Subject: Paint spray gun under our own name

Hello,

We sell finishing tools to joiners, small body shops and machinery repairers. We want a hand-held suction-feed paint spray gun, with its cup hanging underneath. We expect to sell 20,000 a year at a middle price: solid and well finished, but not a premium tool.

It should take a whole one-litre tin, with some headroom, of paint weighing up to 1.4 kg a litre. Our paint supplier's data sheets call for a 1.8 mm nozzle. The painter must be able to set paint flow, spray width and spray direction by hand. Air has to start before the paint and stop after it. The trigger should need no more than 25 N at the fingers with the air on.

The gun must bear 4 bar of air. We spray at 3.5 bar, from compressors that give 400 L/min of free air. Some hoses screw onto G1/4 with a 60 degree cone; others end in an ISO 6150 B size 12 coupling. A snagged hose can pull 100 N sideways. The paint inlet must be G3/8 with a 60 degree cone, so that it also takes the cups we already sell.

The cup comes off several times a day, by hand, with paint on everything. It must not drip when the gun is tipped 30 degrees in any direction. Users run thinner through the gun and strip the head with one spanner.

Empty, it should weigh no more than 1.2 kg. It has to fit a cabinet slot 330 mm high and 125 mm wide, hang on a 10 mm rail, and stand by itself, full or empty, on a bench that slopes 5 degrees. It will be knocked off benches, and should still work after a 1 m fall.

Our factory does general machining, sheet metal work, welding, polishing and assembly. Foundries, forges, moulders, platers and the usual component stockists are within reach.

Regards,
Purchasing, finishing tools

---

### What the paint, the hand and the floor demand

The needle sits 250 mm above the bench. When the cup is nearly empty, suction has to lift the heaviest paint by almost that height: 0.25 m x 1,400 kg/m3 x 9.81 = 3.4 kPa, before any drag in the passages. I plan on 10 kPa at the nozzle.

A litre of that paint weighs 14 N. For a hard squeeze I allow 100 N on the trigger. A snagged hose pulls 100 N at the end of its coupling, about 80 mm from the grip's foot, which makes 8 N·m. The worst case is a fall with a full cup, because the cup's mass then bends the narrow joint between cup and gun.

### Why the cup has a neck

A straight cup as narrow as the neck, 87 mm outside, has 5,620 mm2 of floor. It needs 178 mm of inside height for a bare litre, 32 mm more than this cup. The gun would then stand about 331 mm high and miss the slot, with no headroom in the cup. A straight cup 108 mm wide holds enough, but its clamp pins would reach 130 mm across, and the slot is 125 mm.

So the cup is 108 mm wide and necks in to 87 mm. It holds 1.17 litres to the brim, and the pins stay within 109 mm. The wide foot also helps the gun to stand.

### Holding the cup with paint on everything

A screwed cup needs the fewest pieces, but its thread lies on the pouring lip, where paint sets in it. I use two brass pins on the neck, a yoke with two open hooks, and a cam lever on the lid. The cup is offered up, twisted 16 degrees and clamped.

The cam has a 12 mm lead, so 80 degrees of lever lifts the yoke 2.7 mm. That covers the 0.8 mm lips that keep the pins in their seats and 1 mm of gasket squeeze, and leaves 0.9 mm to pass the lips. The gasket should press back with about 170 N. With friction of 0.3 on both faces of the cam, the lever needs about 170 x 11.3 x (0.49 + 0.3) / 40 = 38 N at 40 mm. At its mean radius the ramp climbs 9.6 degrees, so with both faces rubbing it holds itself while friction stays above about 0.09.

Air must enter as paint leaves. A vent on the lid carries a hose whose mouth stands 221 mm above the bench. Tipped 30 degrees in its worst direction, the mouth is still about 20 mm above the highest corner under the lid, so even a brim-full cup can't run out through it.

### One solid body, drilled straight

The body is grip, head, barrel and hook in one. Die casting is cheaper, but the grip is about 20 mm thick; a casting that thick traps pores, and the bores would cut into them and leak air. I choose a drop forging in aluminium 6061-T6. Brass would weigh three times as much in the same shape and break the mass limit.

Every passage is a straight drilling, apart from a shallow curved air pocket in the head's face. Supply air climbs one bore in the grip to the air valve. A second bore, 16 mm ahead of it, takes the air on up through the barrel to the fan valve's bore, which leads to the head. This riser is 9 mm wide to just below the valve and 7 mm from there on. The 7 mm drill reaches in 140 mm, 20 diameters; a 5 mm drill would stand out 28 and wander more. A taper plug closes the riser's mouth.

### Air first, paint second

One trigger works two separate valves. An air valve round the needle would save a bore, but it needs sliding seals inside and outside its stem, and it gets in the way when the needle is drawn for cleaning.

The needle lies 26 mm below the trigger's pivot and the air stem 53 mm. The trigger touches the air stem from the start, but has 1.9 mm to go before it meets the needle's collar. By then the air valve has lifted about 1.9 x 53 / 26 = 3.9 mm. The needle then lifts up to 3.95 mm, until its tail meets the fluid knob. On release the order reverses.

At full pull the needle spring gives about 19.6 N. The air spring gives 10.2 N, and air at 4 bar on the 3 mm stem 2.8 N. With the fingers 75 mm below the pivot, that is (19.6 x 26 + 13 x 53) / 75 = 16 N, plus the friction of the packing and the stem's O-ring.

### Splitting the air at the head

A baffle divides the air between the nozzle's ring gap and the two horns of the cap. The fan knob moves a stem against a 3 mm seat in the horn path. The cap's openings total 9.3 mm2: 4.3 in the ring gap, 3.8 in the horn jets and 1.1 in the face. At 4.5 bar absolute that passes 9.3 x 0.2 x 4.5 x 60 = 500 L/min in theory, and about 375 with a discharge factor of 0.75.

The nozzle's tip stands 0.4 mm proud of the cap, so the jet draws on it. Its tail seats metal to metal on a 90 degree cone in the body, which keeps paint off the thread. The foam gasket behind the baffle seals only air. Easing the cap ring lets the cap turn and the fan with it.

### Making 20,000 a year

The air cap is forged with drafted horns, then turned and drilled. Its horn jets lean 30 degrees, so that the drill clears the opposite horn. Yoke and cam lever are die-cast, as they are thin and hold no pressure. Nozzle, bushings, nipples and nuts are turned from bar, with thread reliefs and standard spanner flats. The swivel stem and the paint nipple are 17-4PH stainless steel, aged after machining.

The needle, air stem and fan stem are bright rod with only their ends turned, because slender rod bends under the tool; the needle is then ground. The trigger is pressed from 2 mm steel and pierced after forming. The cup is spun from soft aluminium and its rim rolled inward, which gives the gasket a broad band to sit on. Lid and base guard are drawn, flat gaskets die-cut, and the acetal poppet moulded with its parting line off the seat.

O-rings, clips, dowel, plain washers and nuts, riser plug, strainer and vent hose are bought.

### Order of assembly

Plug the riser and fit the air nipple and quick plug. Fit the packing and its nut, then dowel, gasket, baffle and nozzle. Screw in the air valve over its spring, then the fan valve and the fluid bushing. Hang the trigger, and slide in the needle from behind with its spring and knob. Fit the cap and the paint nipple.

Stack yoke, cam and lid on the post and clamp the lid with the lid nut, then add tube, strainer, vent, gasket and swivel. Bond the guard onto the cup and rivet in its pins. Join gun, lid and cup, and test for leaks and spray pattern.

### Check against the brief

**Capacity and nozzle:** met, 1.17 litres to the brim for a 1-litre tin, and 1.8 mm.

**Settings by hand:** met, with two knobs and the cap ring.

**Air before paint:** met, by 1.9 mm at the needle.

**Trigger:** to be tested; 16 N at full pull leaves 9 N for friction.

**4 bar:** to be leak-tested.

**400 L/min:** to be tested; 375 estimated.

**Connections:** met for G3/8 and the ISO 6150 B plug. That plug is bonded over the G1/4 nipple, so for hoses that screw on it must be supplied loose, with a seal of its own, as only the bond seals it now.

**Snagged hose:** met. The nipple sees 8,000 / 95 = 84 MPa at its root, and the plug's slimmest neck about 130 MPa. Even doubled for notches, both stay below yield, about 300 MPa for the brass and 375 for the drawn steel.

**Cup off by hand:** to be tested, with a twist and a lever. The 38 N is for friction of 0.3; dried paint may raise it, and the cam must still hold when wet with thinner.

**Tipping:** to be tested; the vent's mouth is high enough, but the seals are untried. The hose's free end must stay up, and a pull of about 3 N may take it off its barb, so it needs a hose clip, which isn't drawn yet.

**Thinner and cleaning:** the paint path is metal, PTFE, polyethylene and nylon, but the sealant on its threads and under the cup pins must still be chosen and soaked in thinner. Each gun is to come with one flat double-ended spanner, not in the model yet, which strips the whole head: its 11 mm end turns the nozzle, its 7 mm end the packing nut behind. A plain 11 mm spanner would leave the packing nut in place. The spanner adds a stamped piece to the price. The four nitrile O-rings seal only air, so the gun must be wiped, not soaked.

**Mass:** met at 1,033 g against 1,200. That is heavy for the hand, and is the price of a solid body.

**Slot and rail:** met, 300 mm high in 330 and 110 mm wide in 125; the hook's throat is about 12 mm, for a 10 mm rail.

**Standing:** to be tested. I estimate that it tips backward at 9 degrees empty and 19 full.

**1 m fall:** to be tested, and at risk. In brass, the two necks above the cup might see 350 to 420 MPa against a yield of about 300, and the worst fall could leave them slightly bent. So the swivel stem and the paint nipple are 17-4PH stainless steel, aged to yield at about 1,000 MPa. Before release, a gun with a full cup must come through the fall. Steel is twice as stiff as brass and may raise the stress 1.4 times, to about 590 MPa, so the threads in post and body, and the brass post's own thread at the lid, must be shown to bear the harder blow too. Scaled by arm and section, that last thread would see 350 MPa or more, past its yield, so the post must become 17-4PH as well, unless the yoke proves to share the load.

**Price:** not costed; that must be done against your middle price before tooling is ordered.

**Your name:** the grip has a 0.3 mm recess for it on each side, still blank.

design.py (build123d, millimetres) builds the pieces and their assembly, and ends with product, the parts list, where each made piece names the folder of its shop programs. Its other words: bodies: what moves as one, the first standing still; joins: how the copies of a body hold; joints: a tree, each at 0 in the pose drawn; after: joints that move first; holds_by: the pair that keeps a setting, or hand, or load; lifted: off the floor for this move; flexible: thin and springy; stops: copies that meet at the end of a range; followers: pushed along until they touch; springs: their two ends; order: each copy with the way it comes from, and how far; show: about six seconds of the product at work; comes_out: pulls right out; carries: the load of its use; yearly: how many are made in a year; spec: the ratings, loads, sizes and flows of such a product; turn: leaves its place by turning. Part 1 of 2:

FILE: design.py
"""Suction-feed paint spray gun, 1.8 mm nozzle, with a 1-litre clamp cup."""

from collections import namedtuple
from functools import cache
from itertools import accumulate
from math import cos, dist, pi, radians, sin, sqrt, tan

from build123d import *


Thread = namedtuple("Thread", "d pitch")
Bore = namedtuple("Bore", "tool d depth pitch", defaults=[0])
# A turned piece: corners (d, z) along its outside, holes from either end, and the flats of its hexagon bar.
# A corner's third item tells of the stretch that follows it: a thread, a knurl or the radius of an arc.
Turned = namedtuple("Turned", "outline top bottom flats", defaults=[(), (), 0])

M3, M4, M6_FINE, M8_FINE = Thread(3, 0.5), Thread(4, 0.7), Thread(6, 0.75), Thread(8, 0.75)
M10, M12, M14, M36 = Thread(10, 1), Thread(12, 1), Thread(14, 1), Thread(36, 1)
G14, G38 = Thread(13.16, 1.337), Thread(16.66, 1.337)  # G1/4 and G3/8 of ISO 228
PLAY, KNURL_CUT = 0.05, 0.5  # PLAY comes off a shaft that slides in a reamed hole
POINTS = {"drill": 118, "flat": 180, "spot": 90, "cone": 60}  # the angle that each tool leaves


def male(thread, tip, shoulder, relief=1.5):
    """Corners of an outside thread, with a chamfer at its tip and a relief at its shoulder."""
    way, root = (1 if shoulder > tip else -1), round(thread.d - 1.4 * thread.pitch, 1)
    start, end = tip + way * (thread.d - root) / 2, shoulder - way * relief
    if way > 0:
        return [(root, tip), (thread.d, start, thread), (thread.d, end), (root, end), (root, shoulder)]
    return [(root, shoulder), (root, end), (thread.d, end, thread), (thread.d, start), (root, tip)]


def hexagon(flats, low, high):
    """Corners of a hexagon with 30 degree chamfers."""
    face, corners = flats - 0.4, flats / cos(radians(30))
    chamfer = (corners - face) / 2 * tan(radians(30))
    return [(face, low), (corners, low + chamfer), (corners, high - chamfer), (face, high)]


def groove(d, bottom, middle, width):
    return [(d, middle - width / 2), (bottom, middle - width / 2), (bottom, middle + width / 2), (d, middle + width / 2)]


def land(bore, start, ring_z, end, depth=1, width=1.6):
    """Corners of a shaft that slides in a bore, with the groove of its O-ring."""
    return [(bore - PLAY, start), *groove(bore - PLAY, bore - 2 * depth, ring_z, width), (bore - PLAY, end)]


def tapped(thread, depth, drilled, tool="drill"):
    return [Bore(tool, round((thread.d - thread.pitch) * 20) / 20, drilled), Bore("tap", thread.d, depth, thread.pitch)]


def reamed(d, depth, drilled, tool="drill"):
    return [Bore(tool, d - 0.2, drilled), Bore("ream", d, depth)]


def axis_at(x, z, angle):
    """A plane in the gun's middle whose normal points so many degrees above straight ahead."""
    return Plane((x, 0, z), x_dir=(0, 1, 0), z_dir=(cos(radians(angle)), 0, sin(radians(angle))))


# The gun's own frame: x forward along the needle, from the paint inlet's axis; z up.
NEEDLE_HEIGHT, RAKE, GRIP_RAKE, FAN_RAKE, VALVE_RAKE = 250, 2.5, 13, 5, 7
HEAD_FACE, HEAD_BACK, DOME_BACK, HEAD_D = 10, -17.5, -12.5, 35
BARREL_BACK, BARREL_FRONT, BARREL_R, BARREL_DROP = -84, -47, 12, 2.5
PIVOT, PIVOT_D, RECESS_Y, INLET_DROP = (-37.5, 26), 4, 6, 18.5
STOCK = 1  # on the faces that are machined
GASKET_T, GASKET_GAP, GASKET_BORE, GASKET_SLOT_W, GASKET_DOWEL = 2, 1.25, 12.2, 4.3, 3.1
BAFFLE_BACK, NOZZLE_SEAT, CAP_BACK, RING_BACK = HEAD_FACE + GASKET_GAP, 18, 21.5, 12.5
AIR_R, AIR_SPAN, AIR_POCKET_W, AIR_POCKET_DEPTH = 11.3, 45, 5.5, 6  # air pocket in the head's face
HORN_SEAT_D, FAN_STEM_D, FAN_REACH, FAN_OPEN, FAN_TRAVEL = 3, 4, 87.5, 2, 2.5
DOWEL_D, DOWEL_L, DOWEL_IN = 3, 8, 4
NEEDLE_D, NEEDLE_LIFT, COLLAR_FRONT, COLLAR_L, COLLAR_GRIP, KNOB_NOSE = 3, 3.95, -31.7, 36.5, 9, -79
NEEDLE_CLEAR = NEEDLE_D + 0.4  # the needle floats in its holes, led by its seat and its packing
TAIL_SEAT_DEPTH, TAIL_SEAT_D, CHAMBER_D, CHAMBER_DEPTH = 10, 9.8, 6, 18.5  # the cone that keeps paint from the nozzle's thread

NEEDLE_AXIS = axis_at(0, 0, 0)
FAN_SEAT = axis_at(BAFFLE_BACK - sqrt(FAN_STEM_D**2 - HORN_SEAT_D**2) / 2, AIR_R, -FAN_RAKE)
FAN_FACE = FAN_SEAT.offset(-FAN_REACH)
VALVE_FACE = axis_at(-52.5, -24.3, -VALVE_RAKE)
FOOT = axis_at(-101.8, -117.5, -90 - GRIP_RAKE)
RISER_OFFSET = 16  # the riser runs up the grip ahead of the air inlet
RISER = FOOT.shift_origin(FOOT.from_local_coords((0, RISER_OFFSET)))
INLET = axis_at(0, 0, -90 - RAKE).offset(INLET_DROP)
PAINT_WAY = axis_at(1.4, -INLET_DROP, -65)  # slants from the inlet's mouth to the chamber behind that cone
VALVE_DEPTH, PACKING_DEPTH, PLUG_DEPTH = 43.5, 7, 6.5
BARREL_BORE, VALVE_BORE, FAN_BORE = 11, 10, 7  # in which O-rings seal

# Bores of the body, each from its face inward
PORTS = {
    "nozzle": (NEEDLE_AXIS.offset(HEAD_FACE), [*tapped(M12, 8.5, TAIL_SEAT_DEPTH, "flat"), Bore("flat", CHAMBER_D, CHAMBER_DEPTH),
                                               Bore("drill", NEEDLE_CLEAR, 22), Bore("spot", TAIL_SEAT_D, TAIL_SEAT_DEPTH)]),
    "dowel": (Plane((HEAD_FACE, AIR_R, 0), z_dir=(1, 0, 0)), reamed(DOWEL_D, DOWEL_IN, DOWEL_IN + 0.6)),
    "barrel": (axis_at(BARREL_BACK, 0, 180), [Bore("flat", 19, 0), *tapped(M14, 18, 31), *reamed(BARREL_BORE, 39, 40)]),
    "packing": (axis_at(HEAD_BACK, 0, 180), tapped(M6_FINE, 5.8, PACKING_DEPTH)),
    "fan": (FAN_FACE.reverse(), [Bore("flat", 17, 0), *tapped(M10, 14, 27), Bore("drill", 7, 83)]),
    "air valve": (VALVE_FACE, [Bore("flat", 17, 0), *tapped(M12, 9, 15), *reamed(VALVE_BORE, 21, VALVE_DEPTH, "flat")]),
    "air inlet": (FOOT, [Bore("flat", 23, 0), *tapped(M12, 16, 75), Bore("drill", 8.5, 96)]),
    "grip bore": (RISER, [Bore("flat", 11, PLUG_DEPTH), *tapped(M10, PLUG_DEPTH + 11, 91)]),
    "riser": (RISER, [Bore("drill", 7, 140)]),
    "paint inlet": (INLET, [Bore("flat", 20, 0), *tapped(M12, 9.7, 11.2, "flat")]),
    "paint way": (PAINT_WAY, [Bore("drill", 4, 18.4)]),
    "pivot": (Plane((PIVOT[0], -RECESS_Y, PIVOT[1]), z_dir=(0, -1, 0)), reamed(PIVOT_D, 13, 14)),
}

# The body's slabs. A row is a point (x, z) of the outline, and the point at which its rounded edge meets the flat side.
FRAME_SIDE = (10.3, -0.01, -0.12)  # half the width at the origin, and its change along x and z
FRAME = [
    (-75, -2.5, -73, 12), (-78, 2, -75.5, 13.5), (-78, 10, -75.8, 16), (-77.6, 18, -75.5, 19), (-77, 24, -74.8, 21), (-74.5, 27.7, -72, 22),
    (-68, 32.2, -64.5, 26), (-59, 37.5, -55.5, 31), (-50, 42, -47, 35.5), (-41, 45.6, -39, 40), (-33, 48.2, -32, 43.8), (-26, 49.8, -26, 46.6),
    (-19, 50.3, -19.5, 47.8), (-12.6, 48.2, -14, 46.3), (-8.5, 44.2, -10.2, 42.9), (-6, 38.5, -8, 39), (-7.5, 35.6, -8.2, 38), (-10.2, 37, -9, 38.5),
    (-12.8, 40.8, -11.2, 42), (-16, 43.5, -14.8, 45.3), (-20, 44.4, -20, 46.6), (-24.8, 43, -26, 45), (-28.3, 39.3, -31, 40.8), (-29.6, 34.5, -33, 34),
    (-27.5, 28.5, -30.5, 25.8), (-22.5, 26, -24, 21.5), (-14, 24.7, -15, 18), (-5, 23.2, -7, 15.5), (1.5, 21, -2, 13), (6.5, 18, 1, 10),
    (9, 12.5, 2.5, 6), (8, 0, 3, 0), (5, -11, 1.5, -7), (-3, -15, -3, -10), (-10, -15.5, -9, -11), (-15, -14.7, -13, -11), (-17.3, -12, -14.5, -9.5),
    (-17.5, -6, -14.7, -5), (-17.5, 1.5, -14.7, 2), (-18, 5.7, -15.5, 8.5), (-21, 7.5, -20.5, 11), (-30, 7.8, -30, 11.3), (-40, 8, -40, 11.5),
    (-44.5, 6.6, -46, 12), (-47.5, 2.5, -51, 12), (-51, -2, -56, 12), (-58, -3.5, -61, 12), (-68, -3.5, -68, 12)]
GRIP_SIDE = (9.3, 0, 0)
GRIP = [
    (-53, -6.5, -57, -8.5), (-51.3, -12, -55, -13), (-51.6, -19, -55.5, -19.5), (-53.3, -28.5, -59, -27.5), (-56, -38, -63, -36), (-59.6, -51, -66.5, -49),
    (-62, -60.5, -68.8, -59), (-62.3, -65.5, -69.4, -64.5), (-59.5, -69.2, -68.4, -68.6), (-54.5, -71, -66.8, -70), (-50.5, -72, -65.5, -70.5), (-48.4, -72.7, -64.9, -70.7),
    (-47.7, -73.8, -64.6, -70.9), (-48.6, -74.8, -64.9, -71.1), (-51, -74.8, -65.7, -71.2), (-55.5, -74.5, -67.2, -71.3), (-61, -74.4, -69.3, -72),
    (-65.3, -76.8, -72.3, -75.5),
    (-68, -83, -74.8, -81.5), (-72, -98.5, -78.5, -97), (-75.3, -111, -81.5, -109.5), (-76.5, -115.2, -82.3, -112.8), (-78.5, -116.5, -83.5, -114),
    (-84, -115.8, -86, -114), (-92, -114, -91, -112), (-97, -108, -93, -107), (-93, -85, -89, -85), (-85, -52, -81, -52), (-80, -25, -76, -25),
    (-77, -11, -73, -12), (-72, -5.5, -69, -8.5), (-60, -5, -61, -8)]
PANEL_SIDE = (10.3, 0, 0)
PANEL = [
    (-84, -11, -84, -13.5), (-74, -10, -74, -13), (-64, -9.6, -65.5, -13), (-59.5, -11, -63.5, -13.8), (-58.8, -15, -63, -16), (-61.5, -26, -65.5, -26),
    (-67, -48, -71, -47.5), (-75.3, -80, -79.3, -79), (-82, -106, -86, -105), (-84, -112.5, -87.5, -111), (-87, -115, -89.5, -112.5), (-94, -115.5, -94, -112.5),
    (-104, -115, -97.5, -112), (-108.7, -113.8, -98.7, -111.3), (-108.9, -110, -98.6, -109.5), (-106.4, -100, -96.1, -100), (-101.4, -80, -91.1, -80),
    (-96.4, -60, -86.1, -60), (-93.4, -48, -83.1, -48), (-91.2, -38, -82, -38), (-91, -32, -83, -29.5), (-93.6, -27.7, -87.5, -23), (-99.4, -24.4, -96, -19.5),
    (-106, -22.7, -102.5, -18.3), (-110, -20.3, -104.5, -17.8), (-109.4, -15.7, -104.5, -16.8), (-106.4, -12.6, -103.5, -15.6), (-102, -11.4, -100.5, -14.6),
    (-93, -11.2, -93, -13.8)]
RIBS, RIB_PITCH, RIB_TOP, RIB_SLANT, RIB_R, RIB_DEPTH = 20, 3, (-84.3, -52.7), 14, 0.8, 0.5
NAME_PLATE, NAME_PLATE_DEPTH = [(-81, -46), (-72, -48), (-88, -111.5), (-96.5, -110)], 0.3
BOSSES = [(NEEDLE_AXIS.offset(BARREL_FRONT - STOCK), 17, 8), (FAN_FACE.reverse(), 15, 8), (VALVE_FACE, 15.5, 8), (FOOT, 17, 10), (INLET, 18, 10)]  # face, d, depth
RECESS = [(-46, 2), (-44.5, 16), (-44, 29), (-31, 29), (-29.5, 20), (-24, 5), (-24, 2)]

# Trigger: a channel whose web follows a line of corners (x, z, radius), trimmed to a side outline
TRIGGER_T, TRIGGER_HALF, TRIGGER_EDGE_R, TRIGGER_FORK, TRIGGER_EYE = 2, 8.5, 5, 6.5, PIVOT_D + 0.1
TRIGGER_SLOT_Z, TRIGGER_SLOT_L, TRIGGER_SLOT_W = 0.4, 6.8, 4.2  # for the needle
TRIGGER_WEB = [(-27.8, 40, 0), (-27.8, 1, 40), (-25.4, -15, 30), (-30.8, -63.5, 8), (-14, -69.8, 8), (-14, -82, 0)]
TRIGGER_BACK = [(-42.8, 28.5), (-40.7, 12.7), (-38.5, -1), (-36.3, -13), (-33.9, -26), (-37, -42), (-38.2, -54), (-36, -63), (-30, -68), (-22, -69)]
TRIGGER_FRONT = [(-32.3, 28.5), (-32.3, 8.5), (-30.3, TRIGGER_FORK), (-21.5, TRIGGER_FORK), (-21.5, -68)]
PAN_HEAD, CROSS_L, CROSS_W, CROSS_FLOOR = [(8, 0), (8, 1.4, 4.0), (4.9, 3.1)], 4.4, 0.9, 1.3  # as on ISO 7045 M4
PIN_L, PIN_THREAD, PIVOT_WASHER, PIVOT_NUT = 2 * TRIGGER_HALF + 0.4, 4.5, (9, 3.2, 0.8), (5.5, 2.4)  # the nut clamps the washer on the shoulder
PIN_TIP = -PIN_L - PIN_THREAD
PIVOT_PIN = Turned([(2.3, PIN_TIP), (M3.d, PIN_TIP + 0.35, M3), (M3.d, -PIN_L - M3.pitch), (M3.d, -PIN_L), (PIVOT_D - PLAY, -PIN_L), (PIVOT_D - PLAY, 0), *PAN_HEAD])

# Head
BAFFLE_L, BAFFLE_D, CENTRE_AIR_R, CENTRE_AIR_D, CENTRE_AIR_DEPTH = NOZZLE_SEAT - BAFFLE_BACK, 33, 9.5, 4, 5.75
BAFFLE = Turned([(BAFFLE_D, 0), (BAFFLE_D, 1.5), (M36.d, 1.5, M36), (M36.d, BAFFLE_L - 0.7), (34.6, BAFFLE_L)],
                [*reamed(M12.d + 0.1, 8, 9), Bore("flat", 17, 2.5)])
BAFFLE_DOWEL = Bore("drill", DOWEL_D + 0.1, 3.2)
ORIFICE, CONE_ANGLE, CONE_D, CONE_Z, CONE_END, SEAT_Z, TIP_Z, TIP_D = 1.8, 20, 17.8, 3, 5.5, 14.5, 19, 2.6
NOZZLE_D, NOZZLE_FLATS, NOZZLE_HEX_END, JETS, JET_R, JET_D = 19, 11, 10.5, 6, 6.5, 1.6
TAPER = tan(radians(POINTS["cone"] / 2))  # a side, of the needle's shoulder and of its seat


def cone_d(z):
    """The seat of the air cap, z ahead of the nozzle's shoulder."""
    return CONE_D - 2 * (z - CONE_Z) * tan(radians(CONE_ANGLE))


NOZZLE_TAIL = [(d, HEAD_FACE - TAIL_SEAT_DEPTH - NOZZLE_SEAT + (d - TAIL_SEAT_D) / 2) for d in (7, 10.6)]  # seats in the head and takes the torque
NOZZLE_BACK, NOZZLE_CORNERS = NOZZLE_TAIL[0][1], 12.6
NOZZLE = Turned([*NOZZLE_TAIL, *male(M12, -15.5, 0, 2.5), (NOZZLE_D, 0), (NOZZLE_D, CONE_Z), (CONE_D, CONE_Z), (cone_d(CONE_END), CONE_END),
                 (NOZZLE_CORNERS, CONE_END), (NOZZLE_CORNERS, NOZZLE_HEX_END - 0.5), (NOZZLE_FLATS - 0.4, NOZZLE_HEX_END), (9, NOZZLE_HEX_END), (TIP_D, 17.2), (TIP_D, TIP_Z)],
                [Bore("drill", ORIFICE, 6)], [Bore("drill", 6.1, 10 - NOZZLE_BACK), Bore("cone", 6, SEAT_Z - (6 - ORIFICE) / 2 / TAPER - NOZZLE_BACK)])
CAP_D, CAP_NECK, CAP_PARTING, CAP_FACE, CAP_DRAFT, WASHER_T = 35, 30, 7, 15.1, 3, 0.8
CLIP, CLIP_FRONT, CLIP_SLOT = (33.6, 29, 1.5), 3.8, 1.6  # flat snap ring SW 30, whose face backs the washer
CAP_OUTLINE = [(CAP_NECK - 1, 0), (CAP_NECK, 0.5), *groove(CAP_NECK, CLIP[1], CLIP_FRONT - CLIP_SLOT / 2, CLIP_SLOT), (CAP_NECK, 6.2), (32, 6.2), (32, CAP_PARTING)]
CAP_SEAT = [(cone_d(CAP_BACK - NOZZLE_SEAT + z), z) for z in (0, 2.8)]
CAP_HOLES = [Bore("drill", 15, 10.8), Bore("drill", 3.5, 16)]
HORN = [(CAP_PARTING, 8, 22.7, 10), (14, 10, 22.3, 9.2), (22.5, 13.8, 21.8, 8.2), (25.2, 15, 20.6, 6.6)]  # z, inner and outer radius, width
HORN_FEED = (10.8, 0, 15, 2.5, 22)  # radius, z, slant, d, depth
JET_SLANT = 30  # the drill and its chuck pass over the other horn
HORN_JETS = [(11.7, 17.8, 1, 4), (12.9, 20.5, 1.2, 3.6)]  # radius, z, d, depth
FACE_JETS, FACE_JET_D = (-6, -4, 4, 6), 0.6
RING_L, RING_LIP = 14.8, CAP_BACK + CLIP_FRONT + WASHER_T - RING_BACK - 0.04  # tight, its lip is so far into the washer
CAP_RING = Turned([(38, 0), (39, 0.5), (39, 5.5), (40.2, 5.5), (41, 5.9, "knurl"), (41, 10.6), (40.2, 11), (39, 11), (39, RING_L - 1), (37, RING_L)],
                  bottom=[Bore("bore", CAP_NECK + 0.3, RING_L), Bore("bore", M36.d - M36.pitch, RING_LIP), Bore("thread", M36.d, 7.5, M36.pitch)])
CAP_WASHER = Turned([(34.5, 0), (34.5, WASHER_T)], [Bore("bore", CAP_NECK - 0.08, WASHER_T)])  # hugs the neck and seals the horn air

# Needle and fluid control
SEAT_X = NOZZLE_SEAT + SEAT_Z
KNOB_BORE, KNOB_TAIL_BORE = 14, 28  # the spring's seat, and the floor that stops the needle
NEEDLE_TAIL = KNOB_NOSE - KNOB_TAIL_BORE + NEEDLE_LIFT - SEAT_X  # stands out of the bushing, for the fingers, once the knob is off
NEEDLE_BAND = [(NEEDLE_D + over, COLLAR_FRONT - SEAT_X - back) for over, back in [(-0.1, COLLAR_GRIP + 1), (0.03, COLLAR_GRIP), (0.03, 0.5), (0, 0)]]  # the collar's seat
NEEDLE = Turned([(2.4, NEEDLE_TAIL), (NEEDLE_BAND[0][0], NEEDLE_TAIL + 0.8), *NEEDLE_BAND,
                 *[(d, (ORIFICE - d) / 2 / TAPER) for d in (NEEDLE_D, ORIFICE - 0.1)], (0.6, TIP_Z - SEAT_Z)])  # its point meters the paint and, shut, ends flush with the nozzle
COLLAR = Turned([(6.7, -COLLAR_L), (7.1, 0.2 - COLLAR_L), (7.1, -0.2), (6.7, 0)],
                reamed(NEEDLE_D, COLLAR_GRIP + 1, COLLAR_GRIP + 2), [Bore("drill", 4.5, COLLAR_L - COLLAR_GRIP)])
PACKING_L = 2.5
PACKING = Turned([(5.2, -PACKING_L), (5.2, 0), (3.6, 0.8 / tan(radians(POINTS["drill"] / 2)))], [Bore("drill", NEEDLE_D, 5)])
PACKING_NUT = Turned([*hexagon(7, -12, -7.5), *male(M6_FINE, 0, -7.5, 1.2)], [Bore("drill", NEEDLE_CLEAR, 13)], flats=7)
BUSHING_FLATS, BUSHING_COLLAR, BUSHING_RING_Z = 14, 3, 33.3
FLUID_BUSHING = Turned([(12, -10.3), (16, -8), (16, -BUSHING_COLLAR), (17, -BUSHING_COLLAR), (17, 0), *male(M14, 16.5, 0), (9.5, 16.5), (9.5, 30),
                        *land(BARREL_BORE, 30, BUSHING_RING_Z, 36.5), (10, 37.3), (10, 39.5)],  # air passes round its waist
                       bottom=[*tapped(M10, 20.2, 21.8), Bore("drill", 10.1, 4.6), *reamed(7.5, 51, 52)])
FLUID_KNOB = Turned([(15, -31.5), (16, -31, "knurl"), (16, -24.2), (15, -23.7), (10, -23.7), (10, -14.5), *male(M10, 0, -14.5)],
                    [Bore("flat", 7, KNOB_BORE), Bore("flat", 4, KNOB_TAIL_BORE)])

# Air valve: the riser leaves room for only five turns of thread on the sleeve
SLEEVE_L, SLEEVE_NOSE, SLEEVE_RING_Z, SLEEVE_PORT_Z, SLEEVE_PORT_D, GLAND_L, GLAND_BORE, STEM_D, STEM_OUT = 20, 7, -17.9, -11.8, 4, 6, 5.5, 3, 23.9
VALVE_SLEEVE = Turned([(9, -SLEEVE_L), *land(VALVE_BORE, 0.8 - SLEEVE_L, SLEEVE_RING_Z, -15), (8.6, -15), (8.6, -7.5),
                       *male(M12, -7.5, 0)[1:], (13, 0), (13, 1), *hexagon(14, 1, SLEEVE_NOSE)],
                      [*tapped(M8_FINE, 4.8, GLAND_L, "flat"), *reamed(GLAND_BORE, 8.4, 8.9, "flat"), Bore("cone", 6, GLAND_L), *reamed(STEM_D + 0.1, 16.5, 17.5)],
                      [Bore("drill", 6, 11.5), Bore("spot", 7, 0)], 14)
GLAND = Turned([(GLAND_BORE - 0.1, -GLAND_L - 0.8), (GLAND_BORE - 0.1, -GLAND_L), (6.9, -GLAND_L), (6.9, -4.1), (M8_FINE.d, -3.55, M8_FINE), (M8_FINE.d, -0.4), (7.2, 0)],
               [Bore("drill", STEM_D + 0.2, 8)])  # screws down onto a shoulder, and out for a new O-ring

DRIVER_SLOT = (1.5, 1)  # width and depth, in the gland's face
POPPET_BACK, POPPET_BORE = 2, Bore("flat", STEM_D - 0.08, 4.5)
POPPET_PARTING = -0.75
POPPET = Turned([(6.6, -5), (6.8, -POPPET_BACK), (8.4, -POPPET_BACK), (8.5, POPPET_PARTING), (5, 1)], [POPPET_BORE])

STEM_BACK = 1 - SLEEVE_L - POPPET_BORE.depth
AIR_STEM = Turned([(2.5, STEM_BACK), (STEM_D, STEM_BACK + 0.5, "knurl"), (STEM_D, STEM_BACK + 4), (STEM_D, STEM_OUT - STEM_D / 2, STEM_D / 2), (0, STEM_OUT)])

# Fan control, drawn shut from the body's face
FAN_HEX, FAN_THREAD, FAN_NOSE, FAN_RING_Z, FAN_SPIGOT = 6.5, 12.5, 25.5, -2.5, 6
FAN_CLIP_Z = FAN_THREAD + FAN_TRAVEL
FAN_BUSHING = Turned([*hexagon(13, -FAN_HEX, 0), *male(M10, FAN_THREAD, 0)],
                     bottom=[*tapped(M6_FINE, 21, 21.5), *reamed(FAN_BORE, 6.6, 7.1, "flat"), Bore("cone", FAN_BORE + 0.8, 0)], flats=13)
FAN_KNOB = Turned([(11.5, -19), (13, -18.2, "knurl"), (13, -11.4), (12, -10.8), *land(FAN_BORE, -10.8, FAN_RING_Z, -0.7, 1.2, 2),
                   *male(M6_FINE, FAN_THREAD, -0.7, 1.2), *groove(5, 3.2, FAN_CLIP_Z + 0.325, 0.65), (5, FAN_NOSE)],
                  reamed(3, FAN_SPIGOT + 0.3, FAN_SPIGOT + 0.9))
FAN_STEM = Turned([(2.5, FAN_NOSE - FAN_SPIGOT), (3.03, FAN_NOSE - FAN_SPIGOT + 0.5, "knurl"), (3.03, FAN_NOSE - 2), (3.03, FAN_NOSE),
                   (FAN_STEM_D, FAN_NOSE), (FAN_STEM_D, FAN_REACH, FAN_STEM_D / 2), (0, FAN_REACH + FAN_STEM_D / 2)])

# Inlets
AIR_NIPPLE_L, PLUG_SOCKET, PLUG_HEX = 16, 10.5, 15.5
AIR_NIPPLE = Turned([*male(M12, -14.5, 0), *hexagon(19, 0, 5), *male(G14, AIR_NIPPLE_L, 5, 2)],
                    [Bore("drill", 7, 31.5), Bore("cone", 9.8, 0)], flats=19)  # G1/4 air inlet with its 60 degree cone
QUICK_PLUG = Turned([*hexagon(17, 0, PLUG_HEX), *[(d, PLUG_HEX + z) for d, z in [  # plug of ISO 6150 B, size 12
    (11, 0), (11, 9.5), (7.9, 11.2), (7.9, 14.2), (11, 15.8), (11, 17), (7.9, 18.2), (7.9, 22.9), (6.8, 23.6)]]],
    [Bore("drill", 5.5, 26)], tapped(G14, 12.2, 14.3, "flat"), 17)
NIPPLE_HEX_TOP, NIPPLE_L, NIPPLE_MOUTH, NUT_L, NUT_LIP = 223.8, 15.3, 13, 15, 2
LOCKNUT_FLATS, LOCKNUT_H = 17, 5
LOCKNUT_Z = NEEDLE_HEIGHT - INLET_DROP - LOCKNUT_H
PAINT_NIPPLE = Turned([*male(G38, -NIPPLE_L, -5.1, 2.2), *hexagon(17, -5.1, 0), *male(M12, 16.4, 0, LOCKNUT_Z - NIPPLE_HEX_TOP)],
                      bottom=[Bore("drill", 4.5, 35), Bore("cone", NIPPLE_MOUTH, 0)], flats=17)  # G3/8 paint inlet with its 60 degree cone
SWIVEL_NUT = Turned([(18, 0), (18.6, 0.3), *hexagon(19, 2, 12.7), (18.6, NUT_L)],
                    [Bore("drill", 11.2, 16), *tapped(G38, 10.2, NUT_L - NUT_LIP, "flat")], flats=19)
POST_L, POST_D, POST_FLATS, POST_FLATS_L, STEM_NECK, STEM_MOUTH, STEM_KEY = 43, 15, 13, 24, 7.5, 12.5, 5
STEM_SOCKET = Bore("flat", 11, 6)  # the stem's full neck sits so deep in the post and keeps bending from its thread
STEM_NECK_D, STEM_FOOT = STEM_SOCKET.d - PLAY, -STEM_SOCKET.depth
SWIVEL_STEM = Turned([*male(M10, STEM_FOOT - 12.5, STEM_FOOT), (STEM_NECK_D, STEM_FOOT), (STEM_NECK_D, STEM_NECK), (14.5, STEM_NECK),
                      *[(d, STEM_MOUTH + (NIPPLE_MOUTH - d) / 2 / tan(radians(30))) for d in (14.5, 9.5)]], [Bore("drill", STEM_KEY, 29 + STEM_SOCKET.depth)])
POST = Turned([*male(M12, -11, 0), (POST_D - 0.1, 0), (POST_D - 0.1, POST_FLATS_L), (17.5, POST_FLATS_L), (17.5, 26), (POST_D, 26), (POST_D, POST_L - 0.8), (13.4, POST_L)],
              [*tapped(M10, STEM_SOCKET.depth + 14, 38), STEM_SOCKET], [Bore("drill", 7, 17)])  # its own thread holds the lid
LID_NUT_L = 20
LID_NUT = Turned([(14, -LID_NUT_L), (15, 0.5 - LID_NUT_L), (15, -10), *hexagon(17, -10, 0)], tapped(M12, 9, 10.5, "flat"), tapped(M10, 11.5, 13), 17)  # takes the pickup tube

# Cup and clamp, from the floor
CUP_R, CUP_T, NECK_R, CUP_FOOT_R, SHOULDER, NECK_Z, GUARD_T, GUARD_H = 54, 1.2, 43.5, 5, 103, 126, 0.6, 19.5
GUARD_R = CUP_R + GUARD_T + 0.2  # with room for its adhesive
LID_TOP, LID_R, LID_T, LID_H, LID_EDGE_R, LID_GASKET, SQUEEZE = 153, 46, 2, 8, 4, (88.4, 74, 4), 1
RIM_Z = LID_TOP - LID_T - LID_GASKET[2] + SQUEEZE
RIM_R, RIM_TURN, RIM_L = 3.6, 75, 3.2  # the rim is rolled inward: it finds the lid and bears on a broad band
PIN_Z, PIN_D, PIN_OUT, PIN_COLLAR, PIN_TAIL_D, PIN_HOLE, PIN_HEAD = 138.3, 5.5, 11, (9, 1.5), 4.5, 4.6, (8, 1.4)
YOKE_Z, YOKE_TURN, YOKE_H, YOKE_IN, YOKE_OUT, YOKE_LEG, YOKE_HALF, YOKE_DRAFT, HUB_R = 165, 18, 9.5, 47.5, 53, 37.5, 7.5, 1.2, 13.5
YOKE_IN_R, YOKE_IN_LEAN, YOKE_OUT_R, YOKE_OUT_LEAN, HOOK_PLAY = 14, 0.8, 25, 1.5, 2.7
HOOK_LIP = 0.8  # each pin lies so deep in a seat
YOKE_POCKETS = [(-25, 22), (17.3, 6.6), (32.5, 7.5)]  # middle and length, under the bridge
LUG_ANGLE, LOBE_START, LOBE_SPAN, YOKE_BARB_X = -55, 175, 70, 24.5
CAM_R, CAM_H, CAM_LEAD, RAMP_IN, RAMP_OUT, RAMP_START, RAMP_SPAN = 13.8, 3.5, 12, 9.6, 13, 188, 165
LEVER_TURN, LEVER_L, LEVER_OPEN = -80, 45, 80.3  # open, its pad meets the yoke's arm
YOKE_DROP = CAM_LEAD * LEVER_OPEN / 360
LOBE_ON_RAMP = (LOBE_START + YOKE_TURN - RAMP_START - LEVER_TURN) % 360
TUBE_D, TUBE_WALL, TUBE_IN, TUBE_THREAD, TUBE_DROP, TUBE_BEND_R, TUBE_BEND, TUBE_END = 10, 1.5, 8, 10, 54.5, 50, 28, 55
STRAINER_THREAD, LID_WASHER, VENT_WASHER = 10, (16, 12.2, 1.5), (9, 4.3, 0.8)
VENT_AT, BARB_HEX, HOSE_D, HOSE_BORE = (21, 19.5), 3, 7, 4.5
VENT_BARB = Turned([*male(M4, -6, 0, 1.2), *hexagon(6, 0, BARB_HEX), (4.2, BARB_HEX), (4.2, 4.5), (5.6, 4.5), (3.3, 10)],
                   [Bore("drill", 1.2, 6)], [Bore("drill", 1.5, 10.5)], 6)
HOSE = [(0, 0, 0), (0, 0, 9), (4.5, 0, 25), (12.5, 0, 47), (14, 0, 58), (12.8, 0, 65.5)]

# Springs: wire, outside, active coils, free length, fitted length
NEEDLE_SPRING = (0.8, 6.5, 13, 34, COLLAR_FRONT - COLLAR_L - KNOB_NOSE + KNOB_BORE)
AIR_SPRING = (0.7, 8.5, 9, 31, VALVE_DEPTH - SLEEVE_L - POPPET_BACK)
UP = (Align.CENTER, Align.CENTER, Align.MIN)


def revolved(corners):
    """The solid within corners (d, z), about Z."""
    with BuildPart() as solid:
        with BuildSketch(Plane.XZ):
            with BuildLine():
                path = [(0, corners[0][1]), *corners, (0, corners[-1][1]), (0, corners[0][1])]
                for a, b in zip(path, path[1:]):
                    ends = (a[0] / 2, a[1]), (b[0] / 2, b[1])
                    if len(a) > 2 and isinstance(a[2], float):
                        RadiusArc(*ends, -a[2])
                    elif dist(*ends) > 1e-6:
                        Line(*ends)
            make_face()
        revolve(axis=Axis.Z)
    return solid.part


def drilled(face, holes, clear=3):
    """What the tools take out behind a face whose normal points outward."""
    points = [h.d / 2 / tan(radians(POINTS.get(h.tool, 180) / 2)) for h in holes]
    return [face * revolved([(0, round(-h.depth - point, 6)), (h.d, -h.depth), (h.d, clear)]) for h, point in zip(holes, points)]


def ends(piece):
    """The two end faces of a turned piece, each with its holes."""
    return (Plane.XY.offset(piece.outline[-1][1]), piece.top), (Plane.XY.offset(piece.outline[0][1]).reverse(), piece.bottom)


def turned(piece):
    with BuildPart() as part:
        add(revolved(piece.outline))
        if piece.flats:
            with BuildSketch():
                RegularPolygon(piece.flats / 2, 6, major_radius=False)
            extrude(amount=60, both=True, mode=Mode.INTERSECT)
        for face, holes in ends(piece):
            for tool in drilled(face, holes):
                add(tool, mode=Mode.SUBTRACT)
    return part.part


def knurled(piece, pitch=0.8, slants=(0,)):
    """A turned piece with a straight knurl, or with a diamond knurl of two slants."""
    (d, low, _), (_, high) = next((a, b) for a, b in zip(piece.outline, piece.outline[1:]) if a[-1] == "knurl")
    with BuildPart() as part:
        add(turned(piece))
        for slant in slants:
            with PolarLocations(d / 2 + 0.1, round(pi * d / pitch)), Locations(Location((0, 0, (low + high) / 2), (slant, 0, 45))):
                Box(KNURL_CUT, KNURL_CUT, 1.5 * (high - low), mode=Mode.SUBTRACT)
    return part.part


def rounded_line(corners):
    """A line through corners (x, y, radius)."""
    with BuildLine() as line:
        FilletPolyline(*[c[:2] for c in corners], radius=[c[2] for c in corners[1:-1]])
    return line.wire()


def slab(rows, side):
    """A slab that is lofted from one flat side, round its outline at y = 0, to the other."""
    steps = [0, *accumulate(dist(a[:2], b[:2]) for a, b in zip(rows, rows[1:] + rows[:1]))]
    rings, last = [], radians(80)
    for turn in (last * k / 4 for k in range(-4, 5)):
        inward, across = (1 - cos(turn)) / (1 - cos(last)), sin(turn) / sin(last)
        points = [Vector(x + (u - x) * inward, across * (side[0] + side[1] * u + side[2] * w), z + (w - z) * inward) for x, z, u, w in rows]
        rings.append(Wire([Edge.make_spline(points, periodic=True, parameters=steps)]))
    return Solid.make_loft(rings)


def both_sides(part):
    return [part, part.mirror(Plane.XZ)]


def trigger_recess():
    with BuildPart() as recess:
        with BuildSketch(Plane.XZ.offset(RECESS_Y)):
            with BuildLine():
                Polyline(*RECESS[3:], *RECESS[:3])
                RadiusArc(RECESS[2], RECESS[3], (RECESS[3][0] - RECESS[2][0]) / 2)
            make_face()
        extrude(amount=6, dir=(0, -1, 0), taper=-20)
    return recess.part


def name_plate():
    with BuildPart() as plate:
        with BuildSketch(Plane.XZ.offset(PANEL_SIDE[0] - NAME_PLATE_DEPTH)):
            Polygon(*NAME_PLATE[::-1], align=None)
        extrude(amount=1, dir=(0, -1, 0), taper=-20)
    return plate.part


def head_dome():
    with BuildPart() as dome:
        with BuildSketch():
            with BuildLine():
                Polyline((DOME_BACK, 0), (HEAD_FACE + STOCK + 1.5, 0), (HEAD_FACE + STOCK, HEAD_D / 2), (HEAD_FACE - 1, HEAD_D / 2))
                EllipticalCenterArc((HEAD_FACE - 1, 0), HEAD_FACE - 1 - DOME_BACK, HEAD_D / 2, start_angle=90, arc_size=90)
            make_face()
        revolve(axis=Axis.X)
    return dome.part


def barrel():
    with BuildPart() as part:
        with BuildSketch(Plane.XY.offset(-BARREL_DROP)):
            Polygon((BARREL_BACK - STOCK - 0.7, 0), (BARREL_FRONT - 1.4, 0), (BARREL_FRONT - 2.2, BARREL_R), (BARREL_BACK + 0.4, BARREL_R), align=None)
            back, front = vertices().group_by(Axis.Y)[-1].sort_by(Axis.X)
            fillet(front, 4)
            fillet(back, 1.5)
        revolve(axis=Axis((0, 0, -BARREL_DROP), (1, 0, 0)))
    return part.part


@cache
def body_blank():
    """The body as it is forged; its far side mirrors the near one"""
    with BuildPart() as blank:
        add([slab(FRAME, FRAME_SIDE), head_dome()])
        add(both_sides(trigger_recess()), mode=Mode.SUBTRACT)
        add(barrel())
        add(slab(GRIP, GRIP_SIDE))  # frame, barrel, grip and bosses meet without blends
        add(slab(PANEL, PANEL_SIDE))
        add([face * revolved([(d, -depth), (d, STOCK - 1), (d - 1.6, STOCK), (0, STOCK + 0.6)]) for face, d, depth in BOSSES])
        add(both_sides(name_plate()), mode=Mode.SUBTRACT)
        with Locations([(RIB_TOP[0] - k * RIB_PITCH * tan(radians(RIB_SLANT)), 0, RIB_TOP[1] - k * RIB_PITCH) for k in range(RIBS)]):
            Torus(PANEL_SIDE[0] + RIB_R - RIB_DEPTH, RIB_R, major_angle=196, rotation=(0, 0, 82), align=None, mode=Mode.SUBTRACT)
    return blank.part


def air_slot(width):
    with BuildSketch() as slot:
        SlotArc(Edge.make_circle(AIR_R, start_angle=90 - AIR_SPAN, end_angle=90 + AIR_SPAN), width)
    return slot.sketch


def make_body():
    with BuildPart() as body:
        add(body_blank())
        with BuildSketch(NEEDLE_AXIS.offset(HEAD_FACE)):
            Circle(HEAD_D)
        extrude(amount=3, mode=Mode.SUBTRACT)
        with BuildSketch(NEEDLE_AXIS.offset(HEAD_FACE)):
            add(air_slot(AIR_POCKET_W))
        extrude(amount=-AIR_POCKET_DEPTH, mode=Mode.SUBTRACT)
        for face, holes in PORTS.values():
            add(Part().fuse(*drilled(face, holes)), mode=Mode.SUBTRACT)
    return body.part


def make_head_gasket():
    with BuildPart() as gasket:
        with BuildSketch():
            Circle(BAFFLE_D / 2)
            Circle(GASKET_BORE / 2, mode=Mode.SUBTRACT)
            add(air_slot(GASKET_SLOT_W), mode=Mode.SUBTRACT)
            with Locations((AIR_R, 0)):
                Circle(GASKET_DOWEL / 2, mode=Mode.SUBTRACT)
        extrude(amount=GASKET_T)
    return gasket.part


def baffle_holes():
    """Places in the baffle's back, each with its hole."""
    centre_air = [(CENTRE_AIR_R * way * sin(radians(AIR_SPAN)), CENTRE_AIR_R * cos(radians(AIR_SPAN))) for way in (1, -1)]
    return [([(0, AIR_R)], Bore("drill", HORN_SEAT_D, BAFFLE_L + 0.5)), (centre_air, Bore("flat", CENTRE_AIR_D, CENTRE_AIR_DEPTH)), ([(AIR_R, 0)], BAFFLE_DOWEL)]


def make_baffle():
    with BuildPart() as baffle:
        add(turned(BAFFLE))
        for places, hole in baffle_holes():
            for place in places:
                add(drilled(Plane(place, z_dir=(0, 0, -1)), [hole]), mode=Mode.SUBTRACT)
    return baffle.part


def make_nozzle():
    with BuildPart() as nozzle:
        add(turned(NOZZLE))
        with BuildSketch(Plane.XY.offset(CONE_END)):
            Circle(NOZZLE_D / 2)
            RegularPolygon(NOZZLE_FLATS / 2, 6, major_radius=False, mode=Mode.SUBTRACT)
        extrude(amount=NOZZLE_HEX_END - CONE_END, mode=Mode.SUBTRACT)
        with PolarLocations(JET_R, JETS, 30):
            Cylinder(JET_D / 2, CONE_END, align=UP, mode=Mode.SUBTRACT)
    return nozzle.part


def cap_front():
    """The forged front of the air cap: its disc and two horns."""
    with BuildPart() as front:
        add(revolved([(CAP_D, CAP_PARTING), (CAP_D - 13 * tan(radians(CAP_DRAFT)), 13.5), (6, CAP_FACE)]))
        fillet(front.edges().group_by(Axis.Z)[2], 1.5)
        for way in (1, -1):  # no blend at the horns' roots
            for z, inner, outer, width in HORN:
                with BuildSketch(Plane((0, way * (inner + outer) / 2, z))):
                    RectangleRounded(width, outer - inner, 1.5)
            loft(ruled=True)
    return front.part


def cap_jets():
    """The air cap's small holes, each as a face and a hole."""
    jets = [(Plane((0, y, CAP_FACE)), Bore("drill", FACE_JET_D, 4.5)) for y in FACE_JETS]
    for way in (1, -1):
        r, z, slant, d, depth = HORN_FEED
        jets.append((Plane((0, way * r, z), z_dir=(0, -way * sin(radians(slant)), -cos(radians(slant)))), Bore("drill", d, depth)))
        for r, z, d, depth in HORN_JETS:
            jets.append((Plane((0, way * r, z), z_dir=(0, -way * cos(radians(JET_SLANT)), sin(radians(JET_SLANT)))), Bore("drill", d, depth)))
    return jets


def make_air_cap():
    with BuildPart() as cap:
        add(cap_front())
        add(revolved(CAP_OUTLINE))
        add(revolved(CAP_SEAT), mode=Mode.SUBTRACT)
        for face, hole in [(Plane.XY.reverse(), h) for h in CAP_HOLES] + cap_jets():
            add(drilled(face, [hole], clear=1), mode=Mode.SUBTRACT)
    return cap.part


def make_cap_ring():
    return knurled(CAP_RING, 1.2, (30, -30))


def make_cap_washer():
    return turned(CAP_WASHER)


def make_needle():
    return turned(NEEDLE)


def make_needle_collar():
    return turned(COLLAR)


def make_packing():
    return turned(PACKING)


def make_packing_nut():
    return turned(PACKING_NUT)

def make_fluid_bushing():
    with BuildPart() as bushing:
        add(turned(FLUID_BUSHING))
        with BuildSketch(Plane.XY.offset(-BUSHING_COLLAR)):
            Circle(BUSHING_FLATS)
            RegularPolygon(BUSHING_FLATS / 2, 6, major_radius=False, mode=Mode.SUBTRACT)
        extrude(amount=-10, mode=Mode.SUBTRACT)
    return bushing.part


def make_fluid_knob():
    return knurled(FLUID_KNOB)


def make_valve_sleeve():
    with BuildPart() as sleeve:
        add(turned(VALVE_SLEEVE))
        with Locations((0, 0, SLEEVE_PORT_Z)):
            Cylinder(SLEEVE_PORT_D / 2, 20, rotation=(90, 0, 0), mode=Mode.SUBTRACT)
    return sleeve.part


def make_gland():
    with BuildPart() as gland:
        add(turned(GLAND))
        with BuildSketch():
            Rectangle(20, DRIVER_SLOT[0])
        extrude(amount=-DRIVER_SLOT[1], mode=Mode.SUBTRACT)
    return gland.part


def make_poppet():
    return turned(POPPET)


def make_air_stem():
    return turned(AIR_STEM)


def make_fan_bushing():
    return turned(FAN_BUSHING)


def make_fan_knob():
    return knurled(FAN_KNOB)


def make_fan_stem():
    return turned(FAN_STEM)


def trigger_form(inset):
    """All that lies behind the trigger's outside (inset 0) or its inside (inset TRIGGER_T)."""
    web = rounded_line(TRIGGER_WEB)
    with BuildPart() as form:
        with BuildSketch(Plane.XZ):
            with BuildLine():
                add(web)
                Polyline(web @ 1, (-55, TRIGGER_WEB[-1][1]), (-55, TRIGGER_WEB[0][1]), web @ 0)
            make_face()
            if inset:
                offset(amount=-inset, kind=Kind.INTERSECTION)
        extrude(amount=TRIGGER_HALF - inset, both=True)
        along_web = [e for e in form.edges() if e.center().X > -33 and abs((e % 0.5).Z) > 0.1]
        fillet(along_web, TRIGGER_EDGE_R - inset)
    return form.part


def make_trigger():
    with BuildPart() as trigger:
        add(trigger_form(0))
        add(trigger_form(TRIGGER_T), mode=Mode.SUBTRACT)
        with BuildSketch(Plane.XZ):
            with BuildLine():
                Spline(*TRIGGER_BACK)
                Polyline(*TRIGGER_FRONT, TRIGGER_BACK[-1])
                RadiusArc(TRIGGER_BACK[0], TRIGGER_FRONT[0], (TRIGGER_FRONT[0][0] - TRIGGER_BACK[0][0]) / 2)
            make_face()
            with Locations(PIVOT):
                Circle(TRIGGER_EYE / 2, mode=Mode.SUBTRACT)
        extrude(amount=TRIGGER_HALF + 1, both=True, mode=Mode.INTERSECT)
        with BuildSketch(Plane.YZ), Locations((0, TRIGGER_SLOT_Z)):
            SlotOverall(TRIGGER_SLOT_L, TRIGGER_SLOT_W, rotation=90)
        extrude(amount=-40, mode=Mode.SUBTRACT)
    return trigger.part


def make_pivot_pin():
    """A shoulder screw with a cross-recessed pan head."""
    with BuildPart() as pin:
        add(turned(PIVOT_PIN))
        with Locations((0, 0, CROSS_FLOOR)), PolarLocations(0, 2, 0, 180):
            Box(CROSS_L, CROSS_W, 2, align=UP, mode=Mode.SUBTRACT)
    return pin.part


def make_air_nipple():
    return turned(AIR_NIPPLE)


def make_quick_plug():
    return turned(QUICK_PLUG)


def make_paint_nipple():
    return turned(PAINT_NIPPLE)


def make_swivel_nut():
    return turned(SWIVEL_NUT)


def make_swivel_stem():
    with BuildPart() as stem:
        add(turned(SWIVEL_STEM))
        with BuildSketch():  # takes a hexagon key
            RegularPolygon(STEM_KEY / 2, 6, major_radius=False)
        extrude(amount=20, both=True, mode=Mode.SUBTRACT)
    return stem.part


def make_post():
    with BuildPart() as post:
        add(turned(POST))
        with GridLocations(0, POST_FLATS + 4, 1, 2):
            Box(20, 4, POST_FLATS_L, align=UP, mode=Mode.SUBTRACT)
    return post.part


def make_lid_nut():
    return turned(LID_NUT)


def ramp(start, span, z, thick):
    """A length of the cam's helix; its working face starts at height z, and the metal lies above (thick > 0) or below it."""
    with BuildPart() as helix:
        with BuildLine() as path:
            Helix(CAM_LEAD, CAM_LEAD * span / 360, RAMP_OUT, center=(0, 0, z))
        with BuildSketch(Plane.XZ):
            Polygon((RAMP_IN, z), (RAMP_OUT, z), (RAMP_OUT + 0.3, z + thick), (RAMP_IN - 0.3, z + thick), align=None)
        sweep(path=path.wire(), is_frenet=True)
    return [Rot(0, 0, start + turn) * helix.part for turn in (0, 180)]


def yoke_arch(half_span, top, radius, lean):
    """The outline of the yoke's outside or inside; both lean in for draft."""
    x = half_span - (top + YOKE_LEG) * tan(radians(lean))
    with BuildSketch() as arch:
        Polygon((-half_span, -YOKE_LEG), (half_span, -YOKE_LEG), (x, top), (-x, top), align=None)
        fillet(vertices().group_by(Axis.Y)[-1], radius)
    return arch.sketch


def yoke_hook(length=35, reach=10):
    """The slot of one hook: it opens toward -y and leads up over a lip into the pin's seat; the other is its turned copy."""
    z, r = PIN_Z - YOKE_Z, PIN_D / 2
    lip = (-sqrt(r**2 - (r - HOOK_LIP) ** 2), z - r + HOOK_LIP)
    with BuildPart() as hook:
        with BuildSketch(Plane.YZ.offset(YOKE_IN - 1)):
            with BuildLine():
                RadiusArc(lip, (r, z), -r)
                Line((r, z), (r, z + HOOK_PLAY))
                RadiusArc((r, z + HOOK_PLAY), (0, z + r + HOOK_PLAY), -r)
                Polyline((0, z + r + HOOK_PLAY), (-reach, z + r + HOOK_PLAY + reach * tan(radians(3))), (-reach, lip[1] - (reach + lip[0]) * tan(radians(8))), lip)
            make_face()
        extrude(amount=length, dir=(1, 0, 0))
        draft(hook.faces().sort_by(Axis.X)[1:-1], Plane.YZ.offset(YOKE_IN - 1), -1.5)
    return hook.part


def yoke_bore():
    with BuildPart() as bore:
        with BuildSketch(Plane.XY.offset(YOKE_H)):
            Circle(POST_D / 2 + 0.1)
            Rectangle(20, POST_FLATS + 0.3, mode=Mode.INTERSECT)
        extrude(amount=-YOKE_H, taper=-1.5)
    return bore.part


def yoke_pockets():
    with BuildPart() as pockets:
        for x, length in YOKE_POCKETS:
            with BuildSketch(Plane.XY.offset(YOKE_H - 3.2)), Locations((x, 0)):
                RectangleRounded(length, 6.2, 2)
            extrude(amount=-YOKE_H, taper=-3.5)
        fillet(pockets.edges().group_by(Axis.Z)[-1], 1)
    return pockets.part


@cache
def yoke_blank():
    lobe_z = LID_TOP + CAM_H - YOKE_Z + CAM_LEAD * LOBE_ON_RAMP / 360
    with BuildPart() as yoke:
        with BuildSketch(Plane.XZ):
            add(yoke_arch(YOKE_OUT, YOKE_H, YOKE_OUT_R, YOKE_OUT_LEAN))
            add(yoke_arch(YOKE_IN, 0, YOKE_IN_R, YOKE_IN_LEAN), mode=Mode.SUBTRACT)
        extrude(amount=YOKE_HALF, both=True)
        with BuildSketch(Plane.YZ), Locations((0, -YOKE_LEG)):
            Trapezoid(2 * YOKE_HALF, 50, 90 - YOKE_DRAFT, align=(Align.CENTER, Align.MIN))
        extrude(amount=60, both=True, mode=Mode.INTERSECT)
        fillet([e for e in yoke.edges() if e.center().Z > YOKE_H - 0.1], 1.5)
        with BuildSketch():
            Circle(HUB_R)
            with PolarLocations(HUB_R, 1, LUG_ANGLE):
                RectangleRounded(11, 4.5, 1.5)
        extrude(amount=YOKE_H, taper=2)
        add(ramp(LOBE_START, LOBE_SPAN, lobe_z, 6.5))
        add(yoke_bore(), mode=Mode.SUBTRACT)
        add(yoke_pockets(), mode=Mode.SUBTRACT)
        with PolarLocations(0, 2):
            add(yoke_hook(), mode=Mode.SUBTRACT)
    return yoke.part


YOKE_PORT = Plane((YOKE_BARB_X, 0, YOKE_H)), tapped(M4, 7.5, YOKE_H + 0.5)


def make_yoke():
    with BuildPart() as yoke:
        add(yoke_blank())
        for tool in drilled(*YOKE_PORT):
            add(tool, mode=Mode.SUBTRACT)
    return yoke.part


def cam_bore():
    return revolved([(POST_D + 0.6, 0), (POST_D + 0.2, CAM_H)])


def make_cam_lever():
    with BuildPart() as cam:
        with BuildSketch():
            Circle(CAM_R)
            with Locations((LEVER_L / 2, 0)):
                RectangleRounded(LEVER_L, 8, 2.5)
            fillet([v for v in vertices() if abs(Vector(v).length - CAM_R) < 0.01 and abs(v.Y) > 1], 4)
        extrude(amount=CAM_H, taper=2)
        with BuildSketch(Plane.XY.offset(CAM_H)), Locations((LEVER_L - 7.5, 0)):
            RectangleRounded(14, 7, 2)
        extrude(amount=YOKE_Z - LID_TOP - CAM_H - 0.5, taper=3)
        fillet(cam.edges().group_by(Axis.Z)[-1], 1.2)
        add(ramp(RAMP_START + 5, RAMP_SPAN - 5, CAM_H + CAM_LEAD * 5 / 360, -CAM_LEAD / 2))
        split(bisect_by=Plane.XY)
        add(cam_bore(), mode=Mode.SUBTRACT)
    return cam.part


def shell(corners, thickness):
    """A round shell whose outside runs through corners (r, z, radius), from the axis on; the metal lies to its left."""
    with BuildPart() as part:
        with BuildSketch(Plane.XZ):
            add(Face(rounded_line(corners).offset_2d(abs(thickness), side=Side.LEFT if thickness > 0 else Side.RIGHT, closed=True)))
        revolve(axis=Axis.Z)
    return part.part


CUP = [(0, 0, 0), (CUP_R, 0, CUP_FOOT_R), (CUP_R, SHOULDER - GUARD_T, 30), (NECK_R, NECK_Z - GUARD_T, 15),
       (NECK_R, RIM_Z - GUARD_T - RIM_L * cos(radians(RIM_TURN)), RIM_R), (NECK_R - RIM_L * sin(radians(RIM_TURN)), RIM_Z - GUARD_T, 0)]
GUARD = [(0, 0, 0), (GUARD_R, 0, 2), (GUARD_R, GUARD_H, 0)]
LID = [(0, 0, 0), (LID_R, 0, LID_EDGE_R), (LID_R, -LID_H, 0)]
LID_HOLES = [((0, 0), M12.d + 0.1), (VENT_AT, M4.d + 0.1)]


def make_cup():
    with BuildPart() as cup:
        add(shell(CUP, CUP_T))
        with Locations((0, 0, PIN_Z - GUARD_T)):
            Cylinder(PIN_HOLE / 2, 2 * CUP_R, rotation=(0, 90, 0), mode=Mode.SUBTRACT)
    return cup.part


def make_base_guard():
    return shell(GUARD, GUARD_T)


def make_lid():
    with BuildPart() as lid:
        add(shell(LID, -LID_T))
        for place, d in LID_HOLES:
            with Locations(place):
                Cylinder(d / 2, 10, mode=Mode.SUBTRACT)
    return lid.part


def ring(outer, inner, height):
    with BuildPart() as part:
        Cylinder(outer / 2, height, align=UP)
        Cylinder(inner / 2, height, align=UP, mode=Mode.SUBTRACT)
    return part.part


def make_lid_gasket():
    return ring(*LID_GASKET)


PIN_OUTSIDE = [(PIN_COLLAR[0], 0), PIN_COLLAR, (PIN_D, PIN_COLLAR[1]), (PIN_D, PIN_OUT - 0.6), (PIN_D - 1.2, PIN_OUT)]


def make_cup_pin():
    """As riveted between curved dies: collar and head lie on the neck all round, and the tail fills its hole."""
    head, inside = PIN_HEAD[0], -CUP_T - PIN_HEAD[1]
    with BuildPart() as pin:
        add(revolved([(head, inside), (head, -CUP_T / 2), (PIN_COLLAR[0], -CUP_T / 2), *PIN_OUTSIDE[1:]]))
        with BuildSketch(Plane.YZ), Locations((0, -NECK_R)):
            Circle(NECK_R)
            Circle(NECK_R - CUP_T, mode=Mode.SUBTRACT)
        extrude(amount=PIN_COLLAR[0], both=True, mode=Mode.SUBTRACT)
        Cylinder(PIN_HOLE / 2, 2 * CUP_T + 1)
    return pin.part


def pickup_path():
    with BuildLine(Plane.XZ) as path:
        drop = Line((0, 0), (0, -TUBE_DROP))
        bend = JernArc((0, -TUBE_DROP), (0, -1), TUBE_BEND_R, TUBE_BEND)
        PolarLine(bend @ 1, TUBE_END, TUBE_BEND - 90)
    return path.wire()


def tube(path, outer, inner):
    with BuildPart() as part:
        with BuildSketch(Plane(path @ 0, z_dir=path % 0)):
            Circle(outer / 2)
            Circle(inner / 2, mode=Mode.SUBTRACT)
        sweep(path=path)
    return part.part


def make_pickup_tube():
    return tube(pickup_path(), TUBE_D, TUBE_D - 2 * TUBE_WALL)


def make_vent_barb():
    return turned(VENT_BARB)


def make_spring(wire, outer, coils, free, fitted):
    return ring(outer, outer - 2 * wire, fitted)


# Bought parts
def make_vent_hose():  # drawn at its free bore; the barb stretches it
    return tube(Wire([Edge.make_spline([Vector(p) for p in HOSE], [Vector(0, 0, 1), Vector(-0.25, 0, 1)])]), HOSE_D, HOSE_BORE)


def make_strainer():
    with BuildPart() as strainer:
        add(revolved([(13, -STRAINER_THREAD), (13, 3), (11, 4)]))
        add(revolved([(M10.d, -STRAINER_THREAD), (M10.d, 0), (8, 0), (8, 3)]), mode=Mode.SUBTRACT)
        with GridLocations(1.8, 0, 4, 1):
            Box(1, 4.8, 10, mode=Mode.SUBTRACT)
    return strainer.part
